# Six-legged walking robot kit

## Who and why
- Hobbyists, schools and university labs want a programmable walking robot that they build themselves and then load with their own sensors.
- Expected sales are 500 kits a year.
- It is a mid-priced kit. Cost matters, but not at the price of joints that wear loose.

## What it must do
- Walk with a 0.5 kg payload on its back, in steps at least 40 mm long and 25 mm high.
- Keep 50 mm free under the body.
- Stand within 600 × 500 mm of bench.
- Weigh no more than 2.7 kg ready to walk.
- Walk for 45 minutes on a charge.
- Offer at least 12 spare ports for sensors.

## What it must fit
- Users' accessories: M3 screws on a 10 mm grid.
- Users' chargers: 11.1 V three-cell pack with a T plug and a four-pole balance plug.
- The common plug-in radio: two rows of ten pins at 2 mm pitch, rows 22 mm apart.

## Use and safety
- Dry indoor floors, with beginners' hands nearby.
- The battery comes out without tools.
- One switch cuts all power.
- A jammed leg must not overheat a wire, and must not stop the other legs.
- The buyer builds and repairs it with simple hand tools and no soldering.

## Who makes it
- We are a small robotics firm with a kitting and assembly room and a light workshop. We buy from machine shops, sheet metal shops, plastics and rubber moulders, printing services, foundries, circuit board houses and electronics distributors.

## Design

**What a loaded step asks**

I budget 2.4 kg for the robot. With the payload that is 2.9 kg, or 28.4 N. A steady walk keeps three feet down: two corner feet on one side and the middle foot on the other. The middle foot carries the most, and its lever about the lift joint sizes the servos.

**1. Three joints a leg**

Two joints, yaw and lift, would save six servos. But the foot would then swing on a fixed radius. At 86 mm from the yaw axis it would scrub 3.7 mm sideways in each half of a 50 mm stride, and it could not be drawn in under load. A knee cures both, so there are 18 joints.

**2. One bus servo for every joint**

Plain hobby servos need a cable each back to the controller, so two would cross every hip. Bus servos chain, so one crosses. They also report position, load and temperature. I choose the AX-18A: 1.65 N m at stall on 11.1 V, and 0.36 N m steady (a fifth of its 12 V stall).

**3. Hips and stance that keep the torque down**

- The corner hips stand at 60 mm to each side and 120 mm fore and aft. The middle hips stand at 100 mm. In line with the corners, the middle foot would carry 47% of the weight; here it carries 41%, or 11.6 N.
- The links are 52 mm from yaw to lift, 66 mm from lift to knee and 135 mm to the toe's tip.
- Standing wide on three feet, a lift servo would have to hold more than 0.6 N m. So the robot draws its feet in before it walks, to 34 mm outside the lift axis (middle) and 45 mm (corners).
- Lift: 11.6 N × 34 mm = 0.39 N m, less about 0.08 for the leg's own weight, gives 0.31. At the ends of the stride it reaches 0.34 to 0.36.
- Knee: 11.6 N × 29 mm = 0.34 N m.
- Yaw: even at a friction coefficient of 1 the foot slips at 11.6 N × 90 mm = 1.0 N m, below stall.

**4. Joints held on both sides**

A bracket on the horn alone would put 11.6 N × 90 mm = 1.0 N m of tilt on a yaw servo's plain output bush. So at every joint the bracket is a U, 41 mm inside, with an idler on the servo's back. A slit acetal bush clips into the cheek and turns on a glass-filled nylon hub, which an M3 screw clamps to the servo. Four M2 screws on a 16 mm circle carry the torque: at stall, 1.65 / (4 × 0.008) = 52 N each.

**5. A knee that folds under the thigh**

A 30 mm step in the drawn-in stance folds the knee to 114°, and the joint allows 120°. With its axis on the thigh's centreline, the folding servo would strike the fork's web. The axis therefore lies 14.5 mm below. The fork's lower lip is 22 mm long, and passes between the servo's flanges, 24 mm apart.

**6. Servo cases as the body's frame**

A moulded shell would need a large tool for 500 bodies a year. Two 2 mm plates of aluminium 5052-H32 need none. The six yaw servos are the spacers between them, 32 mm high, each held by six M2 screws through either plate. The top plate carries the 10 mm grid. Two end plates tab into both, and the rear one holds the switch.

The shins repeat the idea: two 2 mm truss plates on the knee servo, tied by a post and an acetal foot with a rubber toe.

**7. A battery that drops out by hand**

The pack is 46 × 140 × 28 mm. With its foam it is 34 mm high, too much for the 32 mm body. It is strapped to a plate that hangs 10 mm below the body on standoffs, and rises through an opening. Undo two thumb screws, slide the plate 7 mm forward off four shoulder screws, and lower it. Before that, the T plug is drawn out between two legs and parted there. Two bent-up stops keep the pack from sliding.

**8. Current in fused branches**

- Six legs at about 0.7 A and the controller at up to 0.8 A draw 5.0 A, so 4.5 Ah lasts about 54 minutes.
- Current runs from the pack through a 7.5 A fuse, a 20 A switch and an 8 A barrel plug to the hub, where a transistor behind the socket blocks a reversed supply.
- Each of the hub's seven outlets has its own resettable fuse, which holds 1.5 A and trips at 3 A, the rating of a bus plug. One that holds 3 A would trip only near 6 A, and two stalled servos draw 4.4 A.
- Six outlets feed a leg each, and one feeds the controller. If the controller passed current on to the front legs, one fuse would stop all three. So the front legs' two cables run from the hub over the controller to the front slot.
- The hip cable crosses yaw and lift near their axes, so no pose pulls it tight. The knee cable runs through windows in the thigh's two webs, away from the nip at the knee.
- The controller has five port headers of four ports, and sockets for the radio.

**How each family is made**

- **Body, end and shin plates:** laser-cut, tumbled so that edges don't cut cables, and anodised. They stay flat.
- **Battery plate:** the same, with two brake bends.
- **Brackets (12,000 a year):** laser blanks formed on a multi-slide, up to four bends each. The lips need relief holes at their ends.
- **Foot and controller mount:** laser-cut acetal and ABS sheet.
- **Idler hubs and bushes (9,000 of each):** injection moulded. The bush needs two slides for its groove.
- **Toes:** moulded rubber with a plain core.
- **Boards:** supplied soldered.
- **Bought:** servos, pack, radio, switch, connectors, standoffs, rubber feet and screws.

**Order of building**

1. Centre every servo, write its limits into its memory and press in its nuts. The horn fits a bracket eight ways round, so this can't wait.
2. Screw the yaw servos under the top plate, then add the controller and hub.
3. Feed the barrel plug up through the rear slot. Fit both end plates, then the bottom plate.
4. Plug in the body's cables through the open battery bay.
5. Build each shin, thigh and hip, and join the leg to its yaw servo.
6. Screw the rubber feet under the battery plate. Strap in the pack, hang it, and join the T plug. Test with the feet off the ground.

A leg comes off at its yaw servo: one plug, four horn screws and the idler screw with its hub.

**Check against the brief**

The tests asked for below hold up the robot's release.

- **0.5 kg payload:** to be tested. Holding torque is 0.34 to 0.36 N m against 0.36, so nothing is left for footfall on three feet. The controller keeps that walk for an unloaded robot. With a payload it is to walk slowly and lift one leg at a time, which isn't programmed yet: the two feet left on that side then carry 28.4 / 4 = 7.1 N each if they share evenly, and at 45 mm a lift servo holds 0.32 − 0.08 = 0.24 N m. But at the end of a 50 mm stride a corner foot stands 64 mm out, and 0.45 − 0.08 = 0.37 N m is too much. So the corner feet must be drawn in further, and each foot's load worked out, before the test.
- **Step 40 × 25 mm:** met by the geometry, with 50 × 30 mm and 6° of knee fold in hand.
- **50 mm under the body:** met, 65 mm below the hanging balance plug, and 81 − 25 = 56 mm below the battery plate's rubber feet.
- **600 × 500 mm:** met, about 515 × 430 mm standing.
- **2.7 kg:** estimated at 2.4 kg, to be weighed. Servos make up 1.0 kg and the pack 0.37 kg.
- **45 minutes:** about 54 by estimate, to be tested.
- **12 ports:** met, 20.
- **Grid, charger plugs, radio:** met, with 3.2 mm holes every 10 mm, a T plug and a four-pole balance plug on an 11.1 V pack, and two rows of ten at 2 mm, 22 mm apart.
- **Battery without tools, one switch:** met. Two thumb screws and the T plug undo by hand, and the switch is in the only plus lead from the pack to the hub.
- **No overheated wire:** to be tested. Every bus plug bears 3 A and has a fuse before it that trips at 3 A. One stalled servo draws 2.2 A, which the plug bears; two draw 2 × 2.2 = 4.4 A, which trips the fuse. A leg's steady 3 × 2.2 / 5 = 1.3 A passes while the fuse is cool and holds 1.5 A; warm, it holds less, so its derating must be checked. Until it trips, a jammed leg can still draw more than 3 A, so the test must show how warm the wire gets.
- **A jammed leg stops alone:** to be tested. Each leg has its own outlet and fuse, and so has the controller. With all three servos of a leg stalled, 3 × 2.2 = 6.6 A trips its 3 A outlet. But 6.6 A plus 3.5 A for the other legs and 0.8 A for the controller is 10.9 A. That exceeds the main 7.5 A fuse, which must outlast the outlet's. If their time curves overlap, the servos' torque cap must come down.
- **Hand tools, no soldering:** met, as we set the controller mount's inserts hot before kitting, and the harness comes wired.
- **Joints that don't wear loose:** not shown. An idler starts with 0.3 mm of play, 0.2 on its hub and 0.1 in the cheek; its wear and the gears' must be measured over long loaded walks.
- **Cost:** not costed; the kit must be priced before release.

Other trade-offs: the servos have no brakes, so the body sinks when power is cut. Four rubber feet 25 mm high, screwed under the battery plate, hold it at ISO 13854's gap for a finger. But the shoulder screws hang 3.5 mm into that gap, the thumb screws 7.5 mm and the balance plug 16 mm. So longer feet (6 mm are free), flatter thumb screws and a clip that holds the plug up have to be worked out. Joint stops are in software only, and the controller must keep legs off each other. So each servo also holds limits in its own memory: 75° each way for yaw, 100° each way for lift, and 120° in and 50° out for the knee. A torque cap goes in with them, its value to be tested at the knee's nip. Nothing is sealed. Neither board has a supply terminal: a supply on the controller's would bypass the hub's fuses, and one on the hub's would bypass the main fuse and the switch.

design.py (build123d, millimetres) builds the pieces and their assembly, and ends with product, the parts list, where each made piece names the folder of its shop programs. Its other words: bodies: what moves as one, the first standing still; joins: how the copies of a body hold; joints: a tree, each at 0 in the pose drawn; cables: drawn only; order: each copy with the way it comes from, and how far; show: about six seconds of the product at work; yearly: how many are made in a year; spec: the ratings, loads, sizes and flows of such a product; drives: what moves each axis; tools: tool points with their payload; balances: it walks, flies, swims or balances. Part 1 of 3:

FILE: design.py
"""Six-legged walking robot kit: 18 bus servos in a frame of black aluminium sheet. The front is toward -y."""
import math

from build123d import *


# ---------------------------------------------------------------- skeleton
CORNER_HIP = (60, 120)
MIDDLE_HIP = 100
COXA = 52  # yaw axis to lift axis
FEMUR = (64.5, -14.5)  # lift axis to knee axis, along and across the lift servo
RIDE = 111  # floor to the middle of the body
# The ranges are each joint's own, about the straight leg. The controller narrows them where a leg would meet its neighbour or the body
YAW_RANGE, LIFT_RANGE, KNEE_RANGE = (-75, 75), (-100, 100), (-120, 50)
LEGS = {  # hip x, hip y, heading of the yaw servo; standing pose: yaw, slope of the knee servo
    "left front": (CORNER_HIP[0], -CORNER_HIP[1], -45, 20, -40),
    "left middle": (MIDDLE_HIP, 0, 0, 1, -48),
    "left rear": (CORNER_HIP[0], CORNER_HIP[1], 45, -15, -44),
    "right front": (-CORNER_HIP[0], -CORNER_HIP[1], 225, -18, -40),
    "right middle": (-MIDDLE_HIP, 0, 180, -1, -47),
    "right rear": (-CORNER_HIP[0], CORNER_HIP[1], 135, 18, -40),
}

# ---------------------------------------------------------------- fasteners
M2_CLEAR, M3_CLEAR, THUMB_CLEAR = 2.2, 3.2, 3.5
CAP_HEADS = {2: (3.8, 2, 1.5), 3: (5.5, 3, 2.5)}  # ISO 4762: head diameter, head height, key
NUTS = {2: (4, 1.6), 3: (5.5, 2.4)}  # ISO 4032: across flats, height
STANDOFF_AF, STANDOFF_SHORT, STANDOFF_LONG, STANDOFF_THREAD = 4.75, 10, 30, 10
SPACER_D, SPACER_H = 6, 3
WASHER_D, WASHER_T = 7, 0.5  # M3, captive on the idler screw
STUD_HEAD, STUD_SHOULDER, STUD_THREAD = (6, 3, 2), (4, 2.5), 4  # M3 shoulder screw: head and key, shoulder, length of thread
THUMB_HEAD, THUMB_COLLAR, THUMB_THREAD, THUMB_KNURL = (12, 2.5), (6, 5), 6, 24  # M3 thumb screw, DIN 464
INSERT_D, INSERT_H, INSERT_FLANGE = 4, 3, (5.5, 0.5)

# ---------------------------------------------------------------- bus servo (AX-18A class): z is its axis, +x its tail
SERVO_NOSE, SERVO_TAIL, SERVO_W, SERVO_GAP = 11.5, 38.5, 32, 32  # SERVO_GAP: over its two flanges
CORE_END, CORE_W, CORE_R = 33.5, 24, 3
FLANGE_T, FLANGE_RIB, TAIL_W = 2, 2, 23
FLANGE_PITCH, FLANGE_FIRST, FLANGE_ROW = 8, 6.5, 13.5
SIDE_HOLES = [(FLANGE_FIRST + k * FLANGE_PITCH, s * FLANGE_ROW) for k in range(4) for s in (1, -1)]
TAIL_HOLES = [(36, 8), (36, -8)]
PANEL_END, PANEL_W, PANEL_H, PANEL_R, PANEL_EDGE = 32.5, 20, 2, 2, 0.5  # raised panel on both faces
CASE_SCREWS = [(x, s * y) for x, y in ((-8.8, 9.4), (33.3, 11.2)) for s in (1, -1)]
CASE_SCREW_D, CASE_SCREW_H, CASE_SCREW_WELL = 3.4, 1.3, 4.2
COVER_EDGE, COVER_RIB, COVER_RIB_FROM = 0.5, 0.6, -6  # both covers have a bevelled rim, and a rib on each side from the nose's screw to the flange
HORN_D, HORN_FOOT, HORN_FACE, HORN_PCD, HORN_WELL = 22, 15, 20.5, 16, 3
HORN_MARK, HORN_MARK_PITCH = 0.6, 2  # index grooves in its rim: one at zero, two opposite
SHAFT_D, SHAFT_END = 8, 3  # output shaft in its bush
BOSS_D, BOSS_FACE, BOSS_THREAD, BOSS_RECESS = 10, 19.5, 10, (6.1, 0.8)  # idler boss on the back; its recess centres the hub
SOCKET_AT, SOCKET_FLOOR = (17, 5), 12.2  # two bus sockets in the back
YAW_HOLES, KNEE_HOLES = SIDE_HOLES[4:] + TAIL_HOLES, SIDE_HOLES[6:] + TAIL_HOLES
PANEL_PLAY = 0.3

# ---------------------------------------------------------------- idler
PIVOT_D = 8
HUB_D, HUB_FLANGE_D, HUB_FLANGE_T, HUB_LEAD, IDLER_SCREW = 6, 9, 1.2, 0.2, 12
BUSH_BORE, BUSH_D, BUSH_FLANGE_D, BUSH_FLANGE_T, BUSH_SLIT = 6.2, 7.9, 9.6, 0.7, 3
BUSH_BARB, BUSH_NOSE, BUSH_LAND, BUSH_PLAY = 0.3, 1, 0.3, 0.1  # its bead snaps through the cheek
IDLER_PLAY = HORN_FACE - BOSS_FACE - BUSH_FLANGE_T  # at each end of the bush

# ---------------------------------------------------------------- bent brackets: back face at x = 0, cheeks toward +x
BRACKET_T, BEND_R = 1.5, 1.5
BEND_OUT = BEND_R + BRACKET_T
BRACKET_GAP = 2 * HORN_FACE
CHEEK_W, CHEEK_R = 24.5, 11
LIP_W, LIP_L = 29, 35
LIP_SHORT = 22  # the fork's lower lip passes between the knee servo's flanges
COXA_LIPS, FORK_LIPS = (LIP_L, LIP_L), (LIP_L, LIP_SHORT)  # upper, lower
LIP_H = 4.5  # one thickness past the bend
RELIEF = 1.5
WEB_GRID, WEB_WINDOW, WEB_WINDOW_R = 8, 10, 2  # a bus plug passes the window
WEB_SCREWS = [(a * WEB_GRID, b * WEB_GRID) for a in (1, -1) for b in (1, -1)]
WEB_HOLES = WEB_SCREWS + [(0, s * WEB_GRID) for s in (1, -1)] + [(s * WEB_GRID, 0) for s in (1, -1)] + [(a, 2 * b) for a, b in WEB_SCREWS]
WINDOW_L, WINDOW_W, WINDOW_R = 10, 6.5, 1
TIE_D, TIE_OUT, TIE_SPAN = 1.6, 15.5, 16  # two small holes beside the cheek's window
COXA_PIVOT, COXA_SHOULDER = (COXA / 2, 0), 14
COXA_WINDOW = 18.2  # from the pivot; one thickness clear of the bend
FORK_BACK = 42  # lift axis to the face where fork and base meet
FORK_PIVOT, FORK_SHOULDER, FORK_HEEL, FORK_WINDOW, FORK_CRANK = (FEMUR[0] - FORK_BACK, FEMUR[1]), 16, 3.5, 15, 45
BASE_W, BASE_EAR, BASE_NOTCH, BASE_NOTCH_W, BASE_EAR_CUT, BASE_EAR_R = 24, 9, 6, (6, 10), 1.5, 0.8
BASE_PLAY = 0.3  # the femur base's ears slide over the lift servo's tail, and their screws draw them in
BASE_GAP = SERVO_GAP + BASE_PLAY

# ---------------------------------------------------------------- tibia, in the knee servo's coordinates
PLATE_T = 2
TIBIA_EAR = 27.5
TIBIA_RIM = [(TIBIA_EAR, 15), (30, 17), (40, 17), (68.5, -3.5), (87, -81), (80.5, -85), (40, -24), (TIBIA_EAR, -15.5)]
TIBIA_WINDOWS = [[(43, 6), (58.5, -4.5), (43, -16)], [(49, -23), (63, -13), (73, -53.5), (68, -56)]]
POST_AT, POST_WASHERS, POST_WASHER_D = (64, -6), 3, 6
POST_WASHER_T = (SERVO_GAP - STANDOFF_LONG) / POST_WASHERS
FOOT_AT, FOOT_SLOPE = (76, -69), -57
SLOT_PLAY = 0.3

# ---------------------------------------------------------------- foot: x runs from its screws to the toe
FOOT_T, FOOT_TOP, FOOT_SHOULDER, FOOT_CHIN = 4, -11, 16, (22, 9.5)
PEG_L, PEG_AT = 5, 6.5
NUT_SEAT, FOOT_SLOT = 3, 9.5  # from the foot's edge to its nut, and to the end of the screw's slot
FOOT_HOLE_AT, FOOT_HOLE_D = 6.5, 3
TOE_MOUTH, TOE_TIP, TOE_W, TOE_T, TOE_R = 14, 33, 14, 10, 4.5
TOE_ROOM = 1.3  # on each side of the toe, for its wall to swell over the barbs
FINGER_ROOT, FINGER_TIP, FINGER_W, TOE_GRIP = 11.5, 29, 9, 0.2  # finger inside the toe
BARBS, BARB_L, BARB_H = (18, 22.5), 3, 0.5  # on both edges of the finger

# ---------------------------------------------------------------- body: z = 0 is midway between its plates
BODY_HALF_W, BODY_HALF_L = 44.5, 104
ARM_W, ARM_END, ARM_CUT, ARM_GUSSET = 38, 18, 2, 13  # ARM_END: short of the hip axis
GRID = 10
CABLE_SLOT, CABLE_SLOT_Y, CABLE_SLOT_CUT = (20, 10), 80, 2
POWER_SLOT = (22, 12)  # the rear slot passes the barrel plug
END_Y, END_W, TAB_W, TAB_X, TAB_H = 96.5, 42, 8.5, 13, 3
END_HOLE, KEY_SLOT, KEY_SLOT_AT = 6.4, (2.4, 4.6), 6.8
SWITCH_HOLE, SWITCH_TAB_AT, SWITCH_TAB_HOLE = 12.2, 9.7, 3  # in the rear plate
END_SMALL_D, END_SMALL, END_LARGE = 2.4, [(8, 0), (8, 8), (8, -8), (4, 12), (4, -12)], [(15, 10), (15, -10)]
BAY_W, BAY_REAR, BAY_R = 56, 79, 4  # opening for the battery in the bottom plate
BAY_FRONT, BAY_CUT = 91, 13  # its front end passes the pack's leads when the pack is slid forward
CABLE_WAY, CABLE_WAY_AT, CABLE_WAY_R = (8, 12), 43.5, 1.5  # behind each yaw servo; it passes a bus plug
TRAY_X, TRAY_Y = 35, 80
TRAY_STUDS, TRAY_LOCKS = ([(s * TRAY_X, y) for s in (1, -1) for y in rows] for rows in ((-TRAY_Y, 0), (TRAY_Y,)))
TRAY_POSTS = TRAY_STUDS + TRAY_LOCKS
KEYHOLE_D, KEYHOLE_W, KEYHOLE_SLIDE = 7, 4.3, 7  # the battery plate slides forward to come off its studs
DECK_ACCESS, DECK_ACCESS_D = [(s * TRAY_X, y) for s in (1, -1) for y in (-40, 40)], 6  # driver's way to the deck screws
TRAY, TRAY_CUT = (82, 170), 3
BATTERY, BATTERY_R, PAD, PAD_R = (46, 140, 28), 3, (46, 130, 3), 3
PACK_GUARD = (38, 5, 22)  # the pack's protection board, under the sleeve at its front end
STOP_W, STOP_H, STOP_R, STOP_CORNER, STOP_RELIEF = 36, 18, 2, 3, 2  # a tab is bent up from the battery plate at each end of the pack
STOP_PAD, STOP_PAD_R = (STOP_W, STOP_H - PLATE_T - PAD[2], PAD[2]), STOP_CORNER  # foam on each tab
STOP_Y = BATTERY[1] / 2 + STOP_PAD[2]  # the tabs' inner faces
STOP_BEND = STOP_Y - STOP_R
STRAP_W, STRAP_T, STRAP_Y, STRAP_SLOT = 20, 1.2, 40, (3, 22)
REST, REST_BORE, REST_SEAT, REST_SPAN = (15, 25), 6.5, 3, (64, 114)  # rubber feet under the battery plate, for when the body sinks; REST_SEAT: from the plate to the screw's head
MOUNT, MOUNT_CUT, MOUNT_SCREWS = (81, 68, 3), 2, (70, 40)
MOUNT_WINDOW = [(43, 59), (59, 40)]  # room for the solder joints

# ---------------------------------------------------------------- boards, each about its own middle
VOLTS, MAIN_AMPS = 11.1, 7.5  # the pack, and the fuse in its lead
OUTLET_AMPS = (1.5, 3)  # the resettable fuse under each of the hub's seven outlets: it holds the first, and trips at the second, which a bus plug bears
BOARD_T = 1.6
CONTROLLER, CONTROLLER_HOLES = (61, 61), (50.8, 50.8)
HUB, HUB_HOLES, HUB_Y, HUB_SHIFT = (36, 38), (3 * GRID, 2 * GRID), 60, -6  # about the middle of its screws; the board reaches forward of them
BUS_PITCH, BUS_SOCKET, BUS_FLOOR, BUS_PIN = 2.5, (4.9, 9.9, 6), 1, 0.7  # Molex SPOX 5267, three pins
BUS_OFFSET = 0.65  # the pins stand 3.1 from one side of the housing and 1.8 from the other
BUS_PLUG, BUS_KEY = (3.8, 8.8, 8), (1.2, 0.55)  # Molex SPOX 5264
CONTACT_GRIP = 0.03
WIRE_D, LEAD_D, CORD_D, BALANCE_D = 1.5, 2.6, 3.5, 1.2
HEADER_PITCH, HEADER_BAR, HEADER_PIN, HEADER_TOP = 2.54, 2.5, 0.64, 8.5
PIN_BELOW = 3.2  # leads below a board's top face
RADIO, RADIO_NOSE, RADIO_T = (24.4, 27.6), (7.6, 6.4), 0.8  # XBee outline
AERIAL_AT, AERIAL_D = (-6.5, -5), 1  # hole for a whip aerial
RADIO_ROWS, RADIO_PITCH, RADIO_PINS, RADIO_PIN_D, RADIO_PIN_Y, RADIO_SOCKET_H, RADIO_BAR = 22, 2, 10, 0.5, 2.5, 4.3, 1.5
JACK_BODY, JACK_BLOCK, JACK_AXIS, JACK_DEEP, JACK_FRONT = (13, 8.6, 11), 3.5, 6.5, 9.5, 12  # CUI PJ-063AH, 8 A, about its pin 1
JACK_SLOTS = [((0, 0), 3, 90), ((-6, 0), 2.3, 90), ((-7, 4.5), 2.5, 0), ((-7, -4.5), 2.5, 0)]  # place, length, turn: centre pin, sleeve, two legs of the shell
JACK_SLOT_W, JACK_BLADE_T, JACK_BLADE_PLAY, JACK_PIN_IN = 1, 0.4, 0.5, 3
JACK_PEG_AT, JACK_PEG_D, JACK_PEG_L = (-9, 0), 1.4, 1.5
BARREL_D, BARREL_PIN = 5.5, 2.1  # DC barrel 5.5 x 2.1
POWER_PLUG_D, POWER_PLUG_L, POWER_PLUG_TAIL, POWER_PLUG_NECK = 10.5, 10, 17, 1.5
TAIL_D, TAIL_RIBS, TAIL_RIB_PITCH, TAIL_GROOVE = (8.5, 6.5), 3, 2, (0.8, 0.7)  # the plug's ribbed strain relief
T_PLUG, T_PLUG_AT, T_BLADE = (8, 12, 13), (33.5, -5, 5), (1, 7, 4)  # each half; where the halves meet
T_PLUS, T_MINUS = 3.5, -3.5  # heights of its blades. As on every T (Deans) plug, the crossbar is plus and the stem minus
BALANCE_PLUG, BALANCE_AT, BALANCE_PINS = (12.3, 7.8, 4.1), (14, -83, -42), 4  # JST XH; it hangs under the battery plate's front end
FUSE_HOLDER = (12, 24, 9)
FUSE_AT = (32, 58, (FUSE_HOLDER[2] - SERVO_GAP) / 2)  # in the pack's plus lead, on the bottom plate
FUSE_BODY, FUSE_BLADE, FUSE_PITCH, FUSE_SUNK = (8.7, 10.9, 3.8), (7.5, 2.8, 0.8), 8.1, 2.5  # mini blade fuse, ISO 8820-3
SWITCH_D, SWITCH_BUSH, SWITCH_CASE, SWITCH_COVER, SWITCH_LEVER, SWITCH_THROW = 12, 10, (18, 14, 13), 0.6, 14, 13
SWITCH_PIVOT, SWITCH_TIP, SWITCH_LUG, SWITCH_LUGS, SWITCH_NUT = 6, 5.5, (0.8, 4.8, 6), (6.5, 0), (14, 2.5)
SWITCH_WASHER_D, SWITCH_WASHER_T, SWITCH_TAB = 19, 0.6, (2, 1.5)
RECEPTACLE, RECEPTACLE_BARREL = (5, 8, 8), 12  # fully insulated flag receptacle, 4.8 x 0.8, over each of the switch's lugs
# places of the connectors: x, y, turn
CONTROLLER_SOCKETS = [(-5, 11, 0)]  # for the link only: a leg's lead here would share the controller's fuse
CONTROLLER_HEADERS = [(-16.3, -24.5, 0), (-5.9, -24.5, 0), (-16.3, 25.5, 0), (-5.4, 25.5, 0), (5.5, 25.5, 0)]
ISP_AT, SERIAL_AT, RADIO_AT, REGULATOR_AT = (5, -26, 0), (-27.5, -9, 90), (14, -8, 0), (16.5, 23, 90)
AUX_TERMINAL_AT = (16, -26, 0)
HUB_SOCKETS = [(x, y, 0) for y, row in ((-5.6, (-2.6, 2.7, 8)), (5.6, (-2.6, 2.7)), (-19.5, (-15, -9.7))) for x in row]  # the last two feed the front legs
JACK_AT = (-7, 0, 0)
TERMINALS = {"small": (3.5, 7, 8.5)}  # pitch, depth, height

UP = (Align.CENTER, Align.CENTER, Align.MIN)
DOWN = (Align.CENTER, Align.CENTER, Align.MAX)
FROM_LEFT = (Align.MIN, Align.CENTER)


def corners(w, h):
    return [(a * w / 2, b * h / 2) for a in (1, -1) for b in (1, -1)]


def mirrored(points):
    return [(s * x, y) for x, y in points for s in (1, -1)]


def pin_field(columns, rows, pitch_x, pitch_y):
    return [((c - (columns - 1) / 2) * pitch_x, (r - (rows - 1) / 2) * pitch_y) for c in range(columns) for r in range(rows)]


def at(x, y, turn=0):
    return Pos(x, y) * Rot(0, 0, turn)


def spots(where, points):
    """Points of a part, as they lie when it stands at where = (x, y, turn)."""
    return [tuple((at(*where) * Pos(*p)).position)[:2] for p in points]


def tangent_point(point, centre, radius, side):
    """Where a line from the point touches the circle; side 1 is the left one, seen from the point."""
    dx, dy = point[0] - centre[0], point[1] - centre[1]
    angle = math.atan2(dy, dx) - side * math.acos(radius / math.hypot(dx, dy))
    return centre[0] + radius * math.cos(angle), centre[1] + radius * math.sin(angle)


SERVO_SEATS = [at(x, y, heading + 180) for x, y, heading, _, _ in LEGS.values()]
HORN_HOLES = [(HORN_PCD / 2 * math.cos(k * math.pi / 2), HORN_PCD / 2 * math.sin(k * math.pi / 2)) for k in range(4)]
BUS_PINS = [(BUS_OFFSET, k * BUS_PITCH) for k in (-1, 0, 1)]
RADIO_STRIPS = [(s * RADIO_ROWS / 2, RADIO_PIN_Y) for s in (-1, 1)]
STRIP_PINS = pin_field(1, RADIO_PINS, 0, RADIO_PITCH)


# ================================================================ body
def body_outline():
    """The six-armed outline that both body plates share, with the servos' notches and screw holes and the end plates' slots."""
    flank = ARM_W / 2 + ARM_GUSSET
    diagonal = ARM_W / 2 * math.sqrt(2)
    side_end = CORNER_HIP[1] - CORNER_HIP[0] + BODY_HALF_W - diagonal
    nose_half = BODY_HALF_L - (CORNER_HIP[1] - CORNER_HIP[0]) - diagonal
    tip = [(ARM_END + ARM_CUT, ARM_W / 2), (ARM_END, ARM_W / 2 - ARM_CUT), (ARM_END, ARM_CUT - ARM_W / 2), (ARM_END + ARM_CUT, -ARM_W / 2)]
    quarter = [*spots((MIDDLE_HIP, 0, 180), tip[2:]), (BODY_HALF_W + ARM_GUSSET, ARM_W / 2), (BODY_HALF_W, flank), (BODY_HALF_W, side_end),
               *spots((*CORNER_HIP, 225), tip), (nose_half, BODY_HALF_L)]
    half = quarter + [(-x, y) for x, y in reversed(quarter)]
    with BuildSketch() as outline:
        Polygon(*half, *[(-x, -y) for x, y in half], align=None)
        fillet(outline.vertices(), 1)
        with Locations(*SERVO_SEATS):
            RectangleRounded(PANEL_END + PANEL_PLAY, PANEL_W + 2 * PANEL_PLAY, PANEL_R, align=FROM_LEFT, mode=Mode.SUBTRACT)
            with Locations(*YAW_HOLES):
                Circle(M2_CLEAR / 2, mode=Mode.SUBTRACT)
        with Locations(*corners(2 * TAB_X, 2 * END_Y)):
            Rectangle(TAB_W + SLOT_PLAY, PLATE_T + SLOT_PLAY, mode=Mode.SUBTRACT)
    return outline.sketch


def cut_rectangle(width, height, cut):
    with BuildSketch() as shape:
        Rectangle(width, height)
        chamfer(shape.vertices(), cut)
    return shape.sketch


def make_top_plate():
    field = [(x, y) for x, y in pin_field(8, 17, GRID, GRID) if abs(y) != CABLE_SLOT_Y or abs(x) > GRID]
    field += pin_field(6, 2, GRID, 18 * GRID) + pin_field(2, 5, 9 * GRID, GRID)
    with BuildPart() as plate:
        with BuildSketch():
            add(body_outline())
            with Locations(*field):
                Circle(M3_CLEAR / 2, mode=Mode.SUBTRACT)
            for slot, y in ((CABLE_SLOT, -CABLE_SLOT_Y), (POWER_SLOT, CABLE_SLOT_Y)):
                with Locations((0, y)):
                    add(cut_rectangle(*slot, CABLE_SLOT_CUT), mode=Mode.SUBTRACT)
        extrude(amount=PLATE_T)
    return plate.part


def bay_outline():
    half = [(BAY_W / 2 - BAY_CUT, -BAY_FRONT), (BAY_W / 2, BAY_CUT - BAY_FRONT), (BAY_W / 2, BAY_REAR)]
    with BuildSketch() as bay:
        Polygon(*half, *[(-x, y) for x, y in reversed(half)], align=None)
        fillet(bay.vertices(), BAY_R)
    return bay.sketch


def make_bottom_plate():
    with BuildPart() as plate:
        with BuildSketch():
            add(body_outline())
            add(bay_outline(), mode=Mode.SUBTRACT)
            with Locations(*pin_field(2, 2 * TRAY_Y // GRID + 1, 2 * TRAY_X, GRID)):  # the accessory grid's outer rows; six take the battery plate's posts
                Circle(M3_CLEAR / 2, mode=Mode.SUBTRACT)
            with Locations(*DECK_ACCESS):
                Circle(DECK_ACCESS_D / 2, mode=Mode.SUBTRACT)
            with Locations(*SERVO_SEATS), Locations((CABLE_WAY_AT, 0)):
                RectangleRounded(*CABLE_WAY, CABLE_WAY_R, mode=Mode.SUBTRACT)
        extrude(amount=PLATE_T)
    return plate.part


def end_outline():
    with BuildSketch() as outline:
        Rectangle(END_W, SERVO_GAP)
        with Locations((TAB_X, 0), (-TAB_X, 0)):
            RectangleRounded(TAB_W, SERVO_GAP + 2 * TAB_H, 0.8)
        with Locations(*mirrored(END_LARGE)):
            Circle(M3_CLEAR / 2, mode=Mode.SUBTRACT)
    return outline.sketch


def make_end_plate():
    with BuildPart() as plate:
        with BuildSketch():
            add(end_outline())
            Circle(END_HOLE / 2, mode=Mode.SUBTRACT)
            with Locations((0, KEY_SLOT_AT), (0, -KEY_SLOT_AT)):
                SlotOverall(KEY_SLOT[1], KEY_SLOT[0], rotation=90, mode=Mode.SUBTRACT)
            with Locations(*mirrored(END_SMALL)):
                Circle(END_SMALL_D / 2, mode=Mode.SUBTRACT)
        extrude(amount=PLATE_T)
    return plate.part


def make_switch_plate():
    """The rear end plate: it takes the M12 bush of the switch and the tab of its lock washer."""
    with BuildPart() as plate:
        with BuildSketch():
            add(end_outline())
            Circle(SWITCH_HOLE / 2, mode=Mode.SUBTRACT)
            with Locations((0, SWITCH_TAB_AT)):
                Circle(SWITCH_TAB_HOLE / 2, mode=Mode.SUBTRACT)
        extrude(amount=PLATE_T)
    return plate.part


def tray_floor():
    """The flat of the battery plate between the bends of its two stops."""
    with BuildSketch() as floor:
        add(cut_rectangle(*TRAY, TRAY_CUT))
        with Locations(*[at(0, 0, turn) * Pos(0, STOP_BEND) for turn in (0, 180)]):  # notches for the stops, with a relief at each end of the bend
            Rectangle(STOP_W + 2 * STOP_RELIEF, STOP_H, align=(Align.CENTER, Align.MIN), mode=Mode.SUBTRACT)
            with Locations(*mirrored([((STOP_W + STOP_RELIEF) / 2, 0)])):
                SlotOverall(2 * STOP_RELIEF, STOP_RELIEF, rotation=90, mode=Mode.SUBTRACT)
        with Locations(*TRAY_STUDS):  # keyholes
            with Locations((0, KEYHOLE_SLIDE / 2)):
                SlotCenterToCenter(KEYHOLE_SLIDE, KEYHOLE_W, rotation=90, mode=Mode.SUBTRACT)
            with Locations((0, KEYHOLE_SLIDE)):
                Circle(KEYHOLE_D / 2, mode=Mode.SUBTRACT)
        with Locations(*TRAY_LOCKS):
            Circle(THUMB_CLEAR / 2, mode=Mode.SUBTRACT)
        with Locations(*DECK_ACCESS):
            Circle(DECK_ACCESS_D / 2, mode=Mode.SUBTRACT)
        with Locations(*corners(*REST_SPAN)):
            Circle(M3_CLEAR / 2, mode=Mode.SUBTRACT)
        with Locations(*corners(BATTERY[0] + STRAP_SLOT[0], 2 * STRAP_Y)):
            RectangleRounded(*STRAP_SLOT, 0.8, mode=Mode.SUBTRACT)
    return floor.sketch


def make_battery_plate():
    with BuildPart() as plate:
        extrude(tray_floor(), PLATE_T)
        extrude(Plane.YZ * bend_pair(2 * (STOP_Y + PLATE_T), STOP_H, PLATE_T, STOP_R), STOP_W / 2, both=True)
        fillet(plate.edges().filter_by(Axis.Y).group_by(Axis.Z)[-1], STOP_CORNER)
    return plate.part


def foam_pad(size, radius):
    with BuildPart() as pad:
        with BuildSketch():
            RectangleRounded(size[0], size[1], radius)
        extrude(amount=size[2])
    return pad.part


def make_battery_pad():
    return foam_pad(PAD, PAD_R)


def make_stop_pad():
    return foam_pad(STOP_PAD, STOP_PAD_R)


def make_controller_mount():
    with BuildPart() as mount:
        with BuildSketch():
            add(cut_rectangle(MOUNT[0], MOUNT[1], MOUNT_CUT))
            for window in MOUNT_WINDOW:
                RectangleRounded(*window, 1.5, mode=Mode.SUBTRACT)
            with Locations(*corners(*MOUNT_SCREWS), *corners(*CONTROLLER_HOLES)):
                Circle(INSERT_D / 2, mode=Mode.SUBTRACT)
        extrude(amount=MOUNT[2])
    return mount.part


# ================================================================ brackets
def pivot_cheek(pivot, shoulder, heel, window, crank):
    """A cheek from the end of its bend to the pivot; it takes either the horn or the idler."""
    top, bottom = (shoulder, CHEEK_W / 2), (heel, -CHEEK_W / 2)
    with BuildSketch() as cheek:
        with BuildLine():
            rim = Polyline(tangent_point(top, pivot, CHEEK_R, 1), top, (BEND_OUT, CHEEK_W / 2), (BEND_OUT, -CHEEK_W / 2), bottom, tangent_point(bottom, pivot, CHEEK_R, -1))
            ThreePointArc(rim @ 1, (pivot[0] + CHEEK_R, pivot[1]), rim @ 0)
        make_face()
        fillet(cheek.vertices().sort_by_distance((*top, 0))[0], 2)
        with Locations(at(*pivot, -crank)):
            Circle(PIVOT_D / 2, mode=Mode.SUBTRACT)
            with PolarLocations(HORN_PCD / 2, 8):
                Circle(M2_CLEAR / 2, mode=Mode.SUBTRACT)
            with Locations((-window, 0)):
                RectangleRounded(WINDOW_W, WINDOW_L, WINDOW_R, mode=Mode.SUBTRACT)
            with Locations((-TIE_OUT, TIE_SPAN / 2), (-TIE_OUT, -TIE_SPAN / 2)):
                Circle(TIE_D / 2, mode=Mode.SUBTRACT)
    return cheek.sketch


def coxa_cheek():
    return pivot_cheek(COXA_PIVOT, COXA_SHOULDER, COXA_SHOULDER, COXA_WINDOW, 0)


def fork_cheek():
    return pivot_cheek(FORK_PIVOT, FORK_SHOULDER, FORK_HEEL, FORK_WINDOW, FORK_CRANK)


def lipped_web(lips):
    """The flat between the four bends of a coxa bracket or fork: x across the cheeks, y from cheek to cheek."""
    width = LIP_W - 2 * BEND_OUT
    with BuildSketch() as web:
        Rectangle(width, BRACKET_GAP - 2 * BEND_R)
        with Locations(*[(side * width / 2, end * (length + RELIEF) / 2) for side, length in zip((1, -1), lips) for end in (1, -1)]):
            Circle(RELIEF / 2, mode=Mode.SUBTRACT)
        RectangleRounded(WEB_WINDOW, WEB_WINDOW, WEB_WINDOW_R, mode=Mode.SUBTRACT)
        with Locations(*WEB_HOLES):
            Circle(M2_CLEAR / 2, mode=Mode.SUBTRACT)
    return web.sketch


def bend_pair(span, height, thickness=BRACKET_T, radius=BEND_R):
    """Section of two bends that rise from a web, span apart outside, each with its flange up to height."""
    outside = radius + thickness
    with BuildSketch() as section:
        with Locations((0, height + outside)):
            RectangleRounded(span, 2 * (height + outside), outside)
            RectangleRounded(span - 2 * thickness, 2 * (height + radius), radius, mode=Mode.SUBTRACT)
        Rectangle(span, 2 * height, mode=Mode.INTERSECT)
        Rectangle(span - 2 * outside, 2 * height, mode=Mode.SUBTRACT)
    return section.sketch


ALONG_CHEEK_BENDS = Plane(origin=(0, 0, 0), x_dir=(0, 0, 1), z_dir=(0, 1, 0))
ALONG_LIP_BENDS = Plane(origin=(0, 0, 0), x_dir=(0, 1, 0), z_dir=(0, 0, -1))


def lipped_bracket(cheek, lips):
    with BuildPart() as bracket:
        extrude(Plane.YZ * lipped_web(lips), BRACKET_T, dir=(1, 0, 0))
        extrude(ALONG_CHEEK_BENDS * bend_pair(BRACKET_GAP + 2 * BRACKET_T, BEND_OUT), CHEEK_W / 2, both=True)
        for lip, length in zip(bend_pair(LIP_W, LIP_H).faces().sort_by(Axis.X, reverse=True), lips):
            extrude(ALONG_LIP_BENDS * lip, length / 2, both=True)
        for side in (1, -1):
            extrude(Pos(0, 0, side * BRACKET_GAP / 2) * cheek, BRACKET_T, dir=(0, 0, side))
    return bracket.part


def make_coxa_bracket():
    return lipped_bracket(coxa_cheek(), COXA_LIPS)


def make_femur_fork():
    return lipped_bracket(fork_cheek(), FORK_LIPS)


BASE_HOLES = [(FORK_BACK - x, y) for x, y in TAIL_HOLES]


def base_cheek():
    half = [(BEND_OUT, BASE_W / 2), (BASE_EAR - BASE_EAR_CUT, BASE_W / 2), (BASE_EAR, BASE_W / 2 - BASE_EAR_CUT), (BASE_EAR, BASE_NOTCH_W[1] / 2), (BASE_NOTCH, BASE_NOTCH_W[0] / 2)]
    with BuildSketch() as cheek:
        Polygon(*[(x, -y) for x, y in half], *reversed(half), align=None)
        fillet(cheek.vertices().filter_by(lambda v: v.X > BEND_OUT + 1), BASE_EAR_R)
        with Locations(*BASE_HOLES):
            Circle(M2_CLEAR / 2, mode=Mode.SUBTRACT)
    return cheek.sketch


def base_web():
    with BuildSketch() as web:
        Rectangle(BASE_W, BASE_GAP - 2 * BEND_R)
        RectangleRounded(WEB_WINDOW, WEB_WINDOW, WEB_WINDOW_R, mode=Mode.SUBTRACT)
        with Locations(*WEB_SCREWS):  # bolted to the fork with nuts
            Circle(M2_CLEAR / 2, mode=Mode.SUBTRACT)
    return web.sketch


def make_femur_base():
    with BuildPart() as base:
        extrude(Plane.YZ * base_web(), BRACKET_T, dir=(1, 0, 0))
        extrude(ALONG_CHEEK_BENDS * bend_pair(BASE_GAP + 2 * BRACKET_T, BEND_OUT), BASE_W / 2, both=True)
        for side in (1, -1):
            extrude(Pos(0, 0, side * BASE_GAP / 2) * base_cheek(), BRACKET_T, dir=(0, 0, side))
    return base.part


# ================================================================ tibia and foot
def make_tibia_plate():
    with BuildPart() as plate:
        with BuildSketch() as truss:
            Polygon(*reversed(TIBIA_RIM), align=None)
            for window in TIBIA_WINDOWS:
                Polygon(*reversed(window), align=None, mode=Mode.SUBTRACT)
            fillet(truss.vertices(), 0.5)
            RectangleRounded(PANEL_END + PANEL_PLAY, PANEL_W + 2 * PANEL_PLAY, PANEL_R, align=FROM_LEFT, mode=Mode.SUBTRACT)
            with Locations(*KNEE_HOLES):
                Circle(M2_CLEAR / 2, mode=Mode.SUBTRACT)
            with Locations(POST_AT, FOOT_AT):
                Circle(M3_CLEAR / 2, mode=Mode.SUBTRACT)
            with Locations(at(*FOOT_AT, FOOT_SLOPE)), Locations((PEG_AT, 0), (-PEG_AT, 0)):
                Rectangle(PEG_L + SLOT_PLAY, FOOT_T + SLOT_PLAY, mode=Mode.SUBTRACT)
        extrude(amount=PLATE_T)
    return plate.part


def make_foot_plate():
    edge = SERVO_GAP / 2
    barbs = [(x + dx, FINGER_W / 2 + dy) for x in BARBS for dx, dy in ((0, 0), (0, BARB_H), (BARB_L, 0))]
    half = [(FOOT_TOP, edge), (FOOT_SHOULDER, edge), FOOT_CHIN, (FOOT_CHIN[0], TOE_W / 2 + TOE_ROOM), (FINGER_ROOT, TOE_W / 2 + TOE_ROOM),
            (FINGER_ROOT, FINGER_W / 2), *barbs, (FINGER_TIP - 2, FINGER_W / 2), (FINGER_TIP, FINGER_W / 2 - 2)]
    nut_af, nut_h = NUTS[3]
    with BuildPart() as foot:
        with BuildSketch():
            Polygon(*[(x, -y) for x, y in half], *reversed(half), align=None)
            with Locations(*corners(2 * PEG_AT, 2 * edge)):
                RectangleRounded(PEG_L, 2 * PLATE_T, 0.4)
            with Locations((0, edge), (0, -edge)):  # T slots: the screw's way and the nut's seat
                Rectangle(M3_CLEAR, 2 * FOOT_SLOT, mode=Mode.SUBTRACT)
            with Locations(*pin_field(1, 2, 0, 2 * (edge - NUT_SEAT) - nut_h - SLOT_PLAY)):
                Rectangle(nut_af + SLOT_PLAY, nut_h + SLOT_PLAY, mode=Mode.SUBTRACT)
            with Locations((FOOT_HOLE_AT, 0)):
                Circle(FOOT_HOLE_D / 2, mode=Mode.SUBTRACT)
        extrude(amount=FOOT_T)
    return foot.part


def make_toe():
    """A rubber cap, open at x = 0, that is pushed over the foot's finger."""
    length, deep = TOE_TIP - TOE_MOUTH, FINGER_TIP - TOE_MOUTH
    with BuildPart() as toe:
        with BuildSketch():
            SlotOverall(2 * length, TOE_W)
        extrude(amount=TOE_T / 2, both=True)
        fillet(toe.edges().filter_by(Plane.XY), TOE_R)
        split(bisect_by=Plane.YZ)
        with BuildSketch():
            add(cut_rectangle(2 * deep, FINGER_W - TOE_GRIP, 2))
        extrude(amount=(FOOT_T - TOE_GRIP) / 2, both=True, mode=Mode.SUBTRACT)
    return toe.part


# ================================================================ idler
BUSH_BARREL = BRACKET_T + BUSH_PLAY
HUB_BARREL = 2 * IDLER_PLAY + BUSH_FLANGE_T + BUSH_BARREL + BUSH_NOSE


def make_idler_hub():
    """Stands in the recess of the servo's boss, whose face is at z = 0; the bush turns on its barrel."""
    foot, top = -BOSS_RECESS[1], HUB_BARREL + HUB_FLANGE_T
    with BuildPart() as hub:
        with BuildSketch(Plane.XZ):
            Polygon((M3_CLEAR / 2, foot), (HUB_D / 2 - HUB_LEAD, foot), (HUB_D / 2, foot + 2 * HUB_LEAD), (HUB_D / 2, HUB_BARREL),
                    (HUB_FLANGE_D / 2, HUB_BARREL), (HUB_FLANGE_D / 2, top), (M3_CLEAR / 2, top), align=None)
        revolve()
    return hub.part


def make_idler_bush():
    """A slit bush that clips into the cheek, whose inner face is at z = 0. Flange and bead are the washers on the cheek's two sides."""
    bead, tip = PIVOT_D / 2 + BUSH_BARB, BUSH_BARREL + BUSH_NOSE
    with BuildPart() as bush:
        with BuildSketch(Plane.XZ):
            Polygon((BUSH_BORE / 2, -BUSH_FLANGE_T), (BUSH_FLANGE_D / 2, -BUSH_FLANGE_T), (BUSH_FLANGE_D / 2, 0), (BUSH_D / 2, 0), (BUSH_D / 2, BUSH_BARREL),
                    (bead, BUSH_BARREL), (bead, BUSH_BARREL + BUSH_LAND), (BUSH_D / 2, tip), (BUSH_BORE / 2, tip), align=None)
        revolve()
        with Locations((-BUSH_D / 2, 0)):  # the slit lies toward the bracket's web
            Box(BUSH_D / 2, BUSH_SLIT, 2 * tip, mode=Mode.SUBTRACT)
    return bush.part


# ================================================================ circuit boards
def terminal_pins(size):
    return pin_field(2, 1, TERMINALS[size][0], 0)


HEADER_PINS, ISP_PINS, SERIAL_PINS, REGULATOR_PINS = (pin_field(c, r, HEADER_PITCH, HEADER_PITCH) for c, r in ((4, 3), (3, 2), (6, 1), (3, 1)))
RADIO_PADS = [(sx + x, sy + y) for sx, sy in RADIO_STRIPS for x, y in STRIP_PINS]
BUS_DRILL, HEADER_DRILL, RADIO_DRILL, TERMINAL_DRILL, JACK_PEG_DRILL = 0.85, 1.1, 0.8, 1.3, 1.6


def bare_board(size, holes, leads, shift=0):
    with BuildPart() as board:
        with BuildSketch():
            with Locations((0, shift)):
                RectangleRounded(*size, 1)
            with Locations(*corners(*holes)):
                Circle(M3_CLEAR / 2, mode=Mode.SUBTRACT)
            for places, pins, drill in leads:
                with Locations(*[p for where in places for p in spots(where, pins)]):
                    Circle(drill / 2, mode=Mode.SUBTRACT)
        extrude(amount=BOARD_T)
    return board.part


def make_controller_board():
    return bare_board(CONTROLLER, CONTROLLER_HOLES, [
        (CONTROLLER_SOCKETS, BUS_PINS, BUS_DRILL), (CONTROLLER_HEADERS, HEADER_PINS, HEADER_DRILL), ([ISP_AT], ISP_PINS, HEADER_DRILL),
        ([SERIAL_AT], SERIAL_PINS, HEADER_DRILL), ([REGULATOR_AT], REGULATOR_PINS, HEADER_DRILL), ([RADIO_AT], RADIO_PADS, RADIO_DRILL),
        ([AUX_TERMINAL_AT], terminal_pins("small"), TERMINAL_DRILL)])


def make_hub_board():
    with BuildPart() as board:
        add(bare_board(HUB, HUB_HOLES, [(HUB_SOCKETS, BUS_PINS, BUS_DRILL), ([JACK_AT], [JACK_PEG_AT], JACK_PEG_DRILL)], HUB_SHIFT))
        with BuildSketch():
            for place, length, turn in JACK_SLOTS:
                with Locations(at(*JACK_AT) * at(*place, turn)):
                    SlotOverall(length, JACK_SLOT_W)
        extrude(amount=BOARD_T, mode=Mode.SUBTRACT)
    return board.part


# ================================================================ bought: servo
def plug_section(grip=0):
    with BuildSketch() as section:
        Rectangle(BUS_PLUG[0] + grip, BUS_PLUG[1])
        with Locations((0, -BUS_PLUG[1] / 2)):
            Rectangle(BUS_KEY[0], 2 * BUS_KEY[1])
    return section.sketch


SERVO_SOCKETS = {s: Pos(SOCKET_AT[0], s * SOCKET_AT[1], -SOCKET_FLOOR) * Rot(180, 0, 0) * Rot(0, 0, 0 if s > 0 else 180) for s in (1, -1)}

def make_servo_case():
    face, rib = SERVO_GAP / 2, SERVO_GAP / 2 - FLANGE_T - FLANGE_RIB
    pocket = NUTS[2][0] + 0.05
    with BuildSketch() as core:
        with Locations((-SERVO_NOSE, 0)):
            RectangleRounded(SERVO_NOSE + CORE_END, CORE_W, CORE_R, align=FROM_LEFT)
    with BuildSketch() as seam:
        add(core.sketch)
        offset(amount=-0.25, mode=Mode.SUBTRACT)
    with BuildSketch() as flange:
        with Locations(*SIDE_HOLES):
            Rectangle(FLANGE_PITCH - 1.4, SERVO_W - 2 * FLANGE_ROW)
        with Locations((FLANGE_FIRST + 1.5 * FLANGE_PITCH, 0)):
            Rectangle(4 * FLANGE_PITCH - 1.4, 2 * FLANGE_ROW)
        with Locations((PANEL_END - PANEL_R, 0)):
            RectangleRounded(SERVO_TAIL - PANEL_END + PANEL_R, TAIL_W, 1, align=FROM_LEFT)
        with Locations(*CASE_SCREWS[2:]):
            Circle(CASE_SCREW_D / 2 + 0.6)
    with BuildPart() as ribs:
        Box(FLANGE_FIRST - COVER_RIB_FROM, CORE_W + 2 * COVER_RIB, face - rib, align=(*FROM_LEFT, Align.CENTER))
        chamfer(ribs.edges().filter_by(Axis.X), COVER_EDGE)
    with BuildPart() as case:
        extrude(core.sketch, face, both=True)
        chamfer(case.edges().filter_by(Plane.XY), COVER_EDGE)
        for s in (1, -1):
            with Locations((COVER_RIB_FROM, 0, s * (face + rib) / 2)):
                add(ribs.part)
            extrude(Pos(0, 0, s * (rib - 0.6)) * seam.sketch, 0.3, dir=(0, 0, s), mode=Mode.SUBTRACT)  # seams of the three mouldings
            extrude(Pos(0, 0, s * rib) * flange.sketch, face - rib, dir=(0, 0, s))
        with BuildSketch(Plane.XY.offset(face)):  # front panel
            RectangleRounded(PANEL_END, PANEL_W, PANEL_R, align=FROM_LEFT)
        extrude(amount=PANEL_H)
        with BuildSketch(Plane.XY.offset(-face)):  # back panel
            with Locations((-HORN_PCD / 2, 0)):
                RectangleRounded(PANEL_END + HORN_PCD / 2, PANEL_W, PANEL_R, align=FROM_LEFT)
        extrude(amount=-PANEL_H)
        for panel in (case.faces().sort_by(Axis.Z)[k] for k in (0, -1)):
            chamfer(panel.edges(), PANEL_EDGE)
        with Locations((0, 0, face)):  # room for the horn
            Cylinder(HORN_D / 2 + 0.4, PANEL_H, align=UP, mode=Mode.SUBTRACT)
        with Locations((0, 0, -BOSS_FACE)):
            Cylinder(BOSS_D / 2, BOSS_FACE - face, align=UP)
            Cylinder(BOSS_RECESS[0] / 2, BOSS_RECESS[1], align=UP, mode=Mode.SUBTRACT)
            Cylinder(3 / 2, BOSS_THREAD, align=UP, mode=Mode.SUBTRACT)  # M3
        with Locations((0, 0, HORN_FOOT)):
            Cylinder(HORN_D / 2 + 0.1, PANEL_H, align=UP, mode=Mode.SUBTRACT)
            Cylinder(SHAFT_D / 2 + 0.03, HORN_FOOT - SHAFT_END, align=DOWN, mode=Mode.SUBTRACT)
        with BuildSketch(Plane.XY.offset(rib), Plane.XY.offset(-rib - FLANGE_RIB)):  # nut pockets
            with Locations(*[at(x, y, math.copysign(90, y)) for x, y in SIDE_HOLES], *[at(*p) for p in TAIL_HOLES]):
                RegularPolygon(pocket / 2, 6, major_radius=False)
                Rectangle(SERVO_W / 2 - FLANGE_ROW, pocket, align=FROM_LEFT)
        extrude(amount=FLANGE_RIB, mode=Mode.SUBTRACT)
        with Locations(*SIDE_HOLES, *TAIL_HOLES):
            Hole(M2_CLEAR / 2)
        with Locations(*[(x, y, face) for x, y in CASE_SCREWS]):
            Cylinder(CASE_SCREW_D / 2 + 0.05, CASE_SCREW_H, align=DOWN, mode=Mode.SUBTRACT)
        with BuildSketch(Plane.XY.offset(face)):  # seats of the nose's screws, open to the corners
            with Locations(*[(x - CASE_SCREW_WELL / 2, y + math.copysign(CASE_SCREW_WELL / 2, y)) for x, y in CASE_SCREWS[:2]]):
                RectangleRounded(2 * CASE_SCREW_WELL, 2 * CASE_SCREW_WELL, CASE_SCREW_WELL / 2)
        extrude(amount=-CASE_SCREW_H, mode=Mode.SUBTRACT)
        for socket in SERVO_SOCKETS.values():
            extrude(socket * plug_section(), BUS_PLUG[2], mode=Mode.SUBTRACT)
    return case.part


def cross_head(diameter, height):
    with BuildPart() as head:
        Cylinder(diameter / 2, height, align=UP)
        fillet(head.edges().sort_by(Axis.Z)[-1], height / 2)
        with Locations((0, 0, height)):
            Box(0.6 * diameter, 0.14 * diameter, height, mode=Mode.SUBTRACT)
            Box(0.14 * diameter, 0.6 * diameter, height, mode=Mode.SUBTRACT)
    return head.part


def make_servo_case_screws():
    with BuildPart() as heads:
        with Locations(*[(x, y, SERVO_GAP / 2 - CASE_SCREW_H) for x, y in CASE_SCREWS]):
            add(cross_head(CASE_SCREW_D, CASE_SCREW_H))
    return heads.part


def make_servo_horn():
    with BuildPart() as horn:
        with Locations((0, 0, HORN_FOOT)):
            Cylinder(HORN_D / 2, HORN_FACE - HORN_FOOT, align=UP)
            chamfer(horn.edges().sort_by(Axis.Z)[-1], 0.4)
            Cylinder(SHAFT_D / 2, HORN_FOOT - SHAFT_END, align=DOWN)
        with Locations((0, 0, HORN_FACE)):
            Cylinder(PIVOT_D / 2 - 0.4, HORN_WELL, align=DOWN, mode=Mode.SUBTRACT)
        with Locations(*HORN_HOLES):
            Hole(2 / 2)  # M2
        with Locations((-HORN_D / 2, 0, HORN_FOOT), *[(HORN_D / 2, s * HORN_MARK_PITCH / 2, HORN_FOOT) for s in (1, -1)]):
            Box(2 * HORN_MARK, HORN_MARK, HORN_FACE - HORN_FOOT, align=UP, mode=Mode.SUBTRACT)
    return horn.part


def make_servo_horn_screw():
    with BuildPart() as head:
        with Locations((0, 0, HORN_FACE - HORN_WELL)):
            add(cross_head(5.6, HORN_WELL - 0.2))
    return head.part


# ================================================================ bought: fasteners
def cap_screw(d, length):
    head_d, head_h, key = CAP_HEADS[d]
    with BuildPart() as screw:
        Cylinder(head_d / 2, head_h, align=UP)
        Cylinder(d / 2, length, align=DOWN)
        chamfer(screw.edges().sort_by(Axis.Z)[-1], d / 12)
        with BuildSketch(Plane.XY.offset(head_h)):
            RegularPolygon(key / 2, 6, major_radius=False)
        extrude(amount=-0.55 * head_h, mode=Mode.SUBTRACT)
    return screw.part


def hexagon(flats, height, d, thread):
    """A nut or standoff, with a thread so deep from each end."""
    with BuildPart() as part:
        with BuildSketch():
            RegularPolygon(flats / 2, 6, major_radius=False)
        extrude(amount=height)
        with Locations((0, 0, 0), (0, 0, height - thread)):
            Cylinder(d / 2, thread, align=UP, mode=Mode.SUBTRACT)
    return part.part


def make_nut(d):
    return hexagon(*NUTS[d], d, NUTS[d][1])


def make_standoff(length):
    return hexagon(STANDOFF_AF, length, 3, STANDOFF_THREAD)


def ring(outside, bore, height):
    with BuildPart() as part:
        Cylinder(outside / 2, height, align=UP)
        Hole(bore / 2)
    return part.part


def make_idler_screw():
    """With its captive washer, whose underside is at z = 0."""
    with BuildPart() as screw:
        Cylinder(WASHER_D / 2, WASHER_T, align=UP)
        with Locations((0, 0, WASHER_T)):
            add(cap_screw(3, IDLER_SCREW))
    return screw.part


def make_tray_stud():
    """A shoulder screw; the shoulder seats at z = 0."""
    (head_d, head_h, key), (shoulder_d, shoulder_l) = STUD_HEAD, STUD_SHOULDER
    with BuildPart() as stud:
        Cylinder(3 / 2, STUD_THREAD, align=DOWN)
        Cylinder(shoulder_d / 2, shoulder_l, align=UP)
        with Locations((0, 0, shoulder_l)):
            Cylinder(head_d / 2, head_h, align=UP)
        chamfer(stud.edges().sort_by(Axis.Z)[-1], head_h / 6)
        with BuildSketch(Plane.XY.offset(shoulder_l + head_h)):
            RegularPolygon(key / 2, 6, major_radius=False)
        extrude(amount=-head_h / 2, mode=Mode.SUBTRACT)
    return stud.part


def make_thumb_screw():
    with BuildPart() as screw:
        with Locations((0, 0, THUMB_COLLAR[1])):
            Cylinder(THUMB_HEAD[0] / 2, THUMB_HEAD[1], align=UP)
            with PolarLocations(THUMB_HEAD[0] / 2, THUMB_KNURL):
                Box(0.6, 0.6, THUMB_HEAD[1], rotation=(0, 0, 45), align=UP, mode=Mode.SUBTRACT)
        Cylinder(THUMB_COLLAR[0] / 2, THUMB_COLLAR[1], align=UP)
        Cylinder(3 / 2, THUMB_THREAD, align=DOWN)
    return screw.part


def make_rubber_foot():
    """Its top, at z = 0, lies against the battery plate; the screw's head seats on a steel washer moulded into it."""
    diameter, height = REST
    with BuildPart() as foot:
        Cylinder(diameter / 2, height, align=UP)
        Hole(M3_CLEAR / 2)
        with Locations((0, 0, REST_SEAT)):
            Cylinder(REST_BORE / 2, height, align=UP, mode=Mode.SUBTRACT)
    return foot.part


def make_insert():
    with BuildPart() as insert:
        Cylinder(INSERT_D / 2, INSERT_H, align=DOWN)
        Cylinder(INSERT_FLANGE[0] / 2, INSERT_FLANGE[1], align=UP)
        Hole(3 / 2)
    return insert.part


# ================================================================ bought: connectors and modules
def make_bus_plug():
    with BuildPart() as plug:
        extrude(plug_section(CONTACT_GRIP), BUS_PLUG[2])
        with Locations(*BUS_PINS):
            Cylinder(BUS_PIN / 2, BUS_PLUG[2], align=UP, mode=Mode.SUBTRACT)
            with Locations((0, 0, BUS_PLUG[2])):
                Cylinder(WIRE_D / 2 + 0.1, 2.5, align=DOWN, mode=Mode.SUBTRACT)
    return plug.part


def make_bus_socket():
    with BuildPart() as socket:
        Box(*BUS_SOCKET, align=UP)
        extrude(Pos(0, 0, BUS_FLOOR) * plug_section(), BUS_PLUG[2], mode=Mode.SUBTRACT)
        with Locations(*BUS_PINS):
            Hole((BUS_PIN - CONTACT_GRIP) / 2)
    return socket.part


def round_pins(points, diameter, top, below=PIN_BELOW):
    with BuildPart() as pins:
        with Locations(*[(x, y, -below) for x, y in points]):
            Cylinder(diameter / 2, below + top, align=UP)
    return pins.part


def make_bus_socket_pins():
    return round_pins(BUS_PINS, BUS_PIN, BUS_SOCKET[2] - 1)


def header_bar(points):
    with BuildPart() as bar:
        with BuildSketch():
            Rectangle(*[2 * max(p[k] for p in points) + HEADER_PITCH for k in (0, 1)])
            with Locations(*points):
                Rectangle(HEADER_PIN - CONTACT_GRIP, HEADER_PIN - CONTACT_GRIP, mode=Mode.SUBTRACT)
        extrude(amount=HEADER_BAR)
    return bar.part


def make_header_pin():
    with BuildPart() as pin:
        with Locations((0, 0, -PIN_BELOW)):
            Box(HEADER_PIN, HEADER_PIN, PIN_BELOW + HEADER_TOP, align=UP)
    return pin.part


def terminal_housing(size):
    """Two screw clamps; the wires enter from -y."""
    pitch, depth, height = TERMINALS[size]
    with BuildPart() as housing:
        with BuildSketch(Plane.YZ):
            Polygon((-depth / 2, 0), (depth / 2, 0), (depth / 2, 0.65 * height), (depth / 2 - 0.6, height), (1.4 - depth / 2, height), (-depth / 2, 0.65 * height), align=None)
        extrude(amount=pitch, both=True)
        with Locations(*terminal_pins(size)):
            Cylinder(0.5, 1, align=UP, mode=Mode.SUBTRACT)
            with Locations((0, 0, 1)):
                Cylinder(0.36 * pitch - CONTACT_GRIP / 2, height, align=UP, mode=Mode.SUBTRACT)
            with Locations((0, -depth / 4, 1.5)):
                Box(0.55 * pitch, depth / 2, 0.35 * height, align=UP, mode=Mode.SUBTRACT)
    return housing.part


def terminal_clamps(size):
    pitch, depth, height = TERMINALS[size]
    with BuildPart() as clamps:
        add(round_pins(terminal_pins(size), 1, 1))
        with Locations(*[(x, y, 1) for x, y in terminal_pins(size)]):
            Cylinder(0.36 * pitch, height - 2.5, align=UP)
            with Locations((0, 0, height - 2.5)):  # screw's slot
                Box(pitch, 0.5, 1.2, mode=Mode.SUBTRACT)
            with Locations((0, 0, 0.8)):  # wire's way
                Box(0.4 * pitch, depth, 0.28 * height, align=UP, mode=Mode.SUBTRACT)
    return clamps.part


def make_radio_socket():
    with BuildPart() as strip:
        Box(RADIO_PITCH, RADIO_PINS * RADIO_PITCH, RADIO_SOCKET_H, align=UP)
        add(round_pins(STRIP_PINS, RADIO_PIN_D, 1))
        with Locations(*[(x, y, RADIO_SOCKET_H) for x, y in STRIP_PINS]):
            Cylinder((RADIO_PIN_D - CONTACT_GRIP) / 2, 3, align=DOWN, mode=Mode.SUBTRACT)
    return strip.part


def make_radio_board():
    with BuildPart() as radio:
        with BuildSketch(Plane.XY.offset(RADIO_BAR)):
            half = [(RADIO[0] / 2 - RADIO_NOSE[0], -RADIO[1] / 2), (RADIO[0] / 2, RADIO_NOSE[1] - RADIO[1] / 2), (RADIO[0] / 2, RADIO[1] / 2)]
            Polygon(*half, *[(-x, y) for x, y in reversed(half)], align=None)
            with Locations(AERIAL_AT):
                Circle(AERIAL_D / 2, mode=Mode.SUBTRACT)
        extrude(amount=RADIO_T)
        with Locations(*RADIO_STRIPS):
            Box(RADIO_PITCH, RADIO_PINS * RADIO_PITCH, RADIO_BAR, align=UP)
        with Locations((0, RADIO_PIN_Y, RADIO_BAR)):  # shield can
            Box(17, 17, 2, align=DOWN)
        with Locations(*RADIO_PADS):
            Hole(RADIO_PIN_D / 2)
    return radio.part


def make_radio_pins():
    top = RADIO_BAR + RADIO_T
    with BuildPart() as pins:
        add(round_pins(RADIO_PADS, RADIO_PIN_D, top, below=2.8))
        with Locations(*[(x, y, top) for x, y in RADIO_PADS]):
            Cone(0.7, RADIO_PIN_D / 2, 0.7, align=UP)
    return pins.part


REGULATOR_BOARD, REGULATOR_COIL = (10.4, 1.2, 15), (7, 4, 7)


def make_regulator_board():
    with BuildPart() as board:
        with Locations((0, -(REGULATOR_BOARD[1] + HEADER_PIN) / 2, 0)):
            Box(*REGULATOR_BOARD, align=UP)
    return board.part


def make_regulator_parts():
    with BuildPart() as parts:
        with Locations(*[(x, y, -PIN_BELOW) for x, y in REGULATOR_PINS]):
            Box(HEADER_PIN, HEADER_PIN, PIN_BELOW + 4, align=UP)
        with Locations((0, (REGULATOR_COIL[1] - HEADER_PIN) / 2, 5)):
            Box(*REGULATOR_COIL, align=UP)
    return parts.part


JACK_MOUTH = Plane(origin=(-JACK_FRONT, 0, JACK_AXIS), x_dir=(0, 1, 0), z_dir=(1, 0, 0))


def jack_blades(grip=0):
    """Its two contacts and the two legs of its shell."""
    with BuildPart() as blades:
        for place, length, turn in JACK_SLOTS:
            with Locations(Pos(0, 0, -PIN_BELOW) * at(*place, turn)):
                Box(length - JACK_BLADE_PLAY, JACK_BLADE_T - grip, PIN_BELOW + (JACK_AXIS if place[1] else JACK_PIN_IN), align=UP)
    return blades.part


def make_power_socket():
    length, width, height = JACK_BODY
    with BuildPart() as jack:
        with Locations((JACK_BLOCK / 2 - JACK_FRONT, 0, 0)):
            Box(JACK_BLOCK, width, height, align=UP)
        with Locations((length / 2 - JACK_FRONT, 0, 0)):
            Box(length, width, JACK_AXIS, align=UP)
        with Locations(JACK_MOUTH):
            Cylinder(width / 2 - 0.2, length, align=UP)
            Cylinder((BARREL_D - CONTACT_GRIP) / 2, JACK_DEEP, align=UP, mode=Mode.SUBTRACT)
        with Locations(JACK_PEG_AT):
            Cylinder(JACK_PEG_D / 2, JACK_PEG_L, align=DOWN)
        add(jack_blades(CONTACT_GRIP), mode=Mode.SUBTRACT)
    return jack.part


def make_power_socket_pins():
    with BuildPart() as pins:
        add(jack_blades())
        with Locations(JACK_MOUTH.offset(JACK_DEEP)):
            Cylinder(BARREL_PIN / 2, JACK_DEEP - 1, align=DOWN)
    return pins.part


def make_power_plug():
    """Angled barrel plug: the socket's mouth is at x = 0, and the cord leaves toward +y."""
    with BuildPart() as plug:
        with Locations(Plane.YZ.offset(-POWER_PLUG_NECK)):
            Cylinder(POWER_PLUG_D / 2, POWER_PLUG_L, align=DOWN)
        fillet(plug.edges().filter_by(GeomType.CIRCLE).sort_by(Axis.X)[0], 1.5)
        with Locations(Location((-POWER_PLUG_NECK - POWER_PLUG_L / 2, 0, 0), (-90, 0, 0))):
            Cone(TAIL_D[0] / 2, TAIL_D[1] / 2, POWER_PLUG_TAIL, align=UP)
            with Locations(*[(0, 0, POWER_PLUG_TAIL - (k + 1) * TAIL_RIB_PITCH) for k in range(TAIL_RIBS)]):
                add(ring(POWER_PLUG_D, TAIL_D[1] - TAIL_GROOVE[1], TAIL_GROOVE[0]), mode=Mode.SUBTRACT)
            with Locations((0, 0, POWER_PLUG_TAIL)):
                Cylinder(CORD_D / 2, 4, align=DOWN, mode=Mode.SUBTRACT)
    return plug.part


def make_power_plug_barrel():
    with BuildPart() as barrel:
        with Locations(Plane.YZ.offset(-POWER_PLUG_NECK)):
            Cylinder(BARREL_D / 2, POWER_PLUG_NECK + JACK_DEEP, align=UP)
            Hole(BARREL_PIN / 2)
    return barrel.part
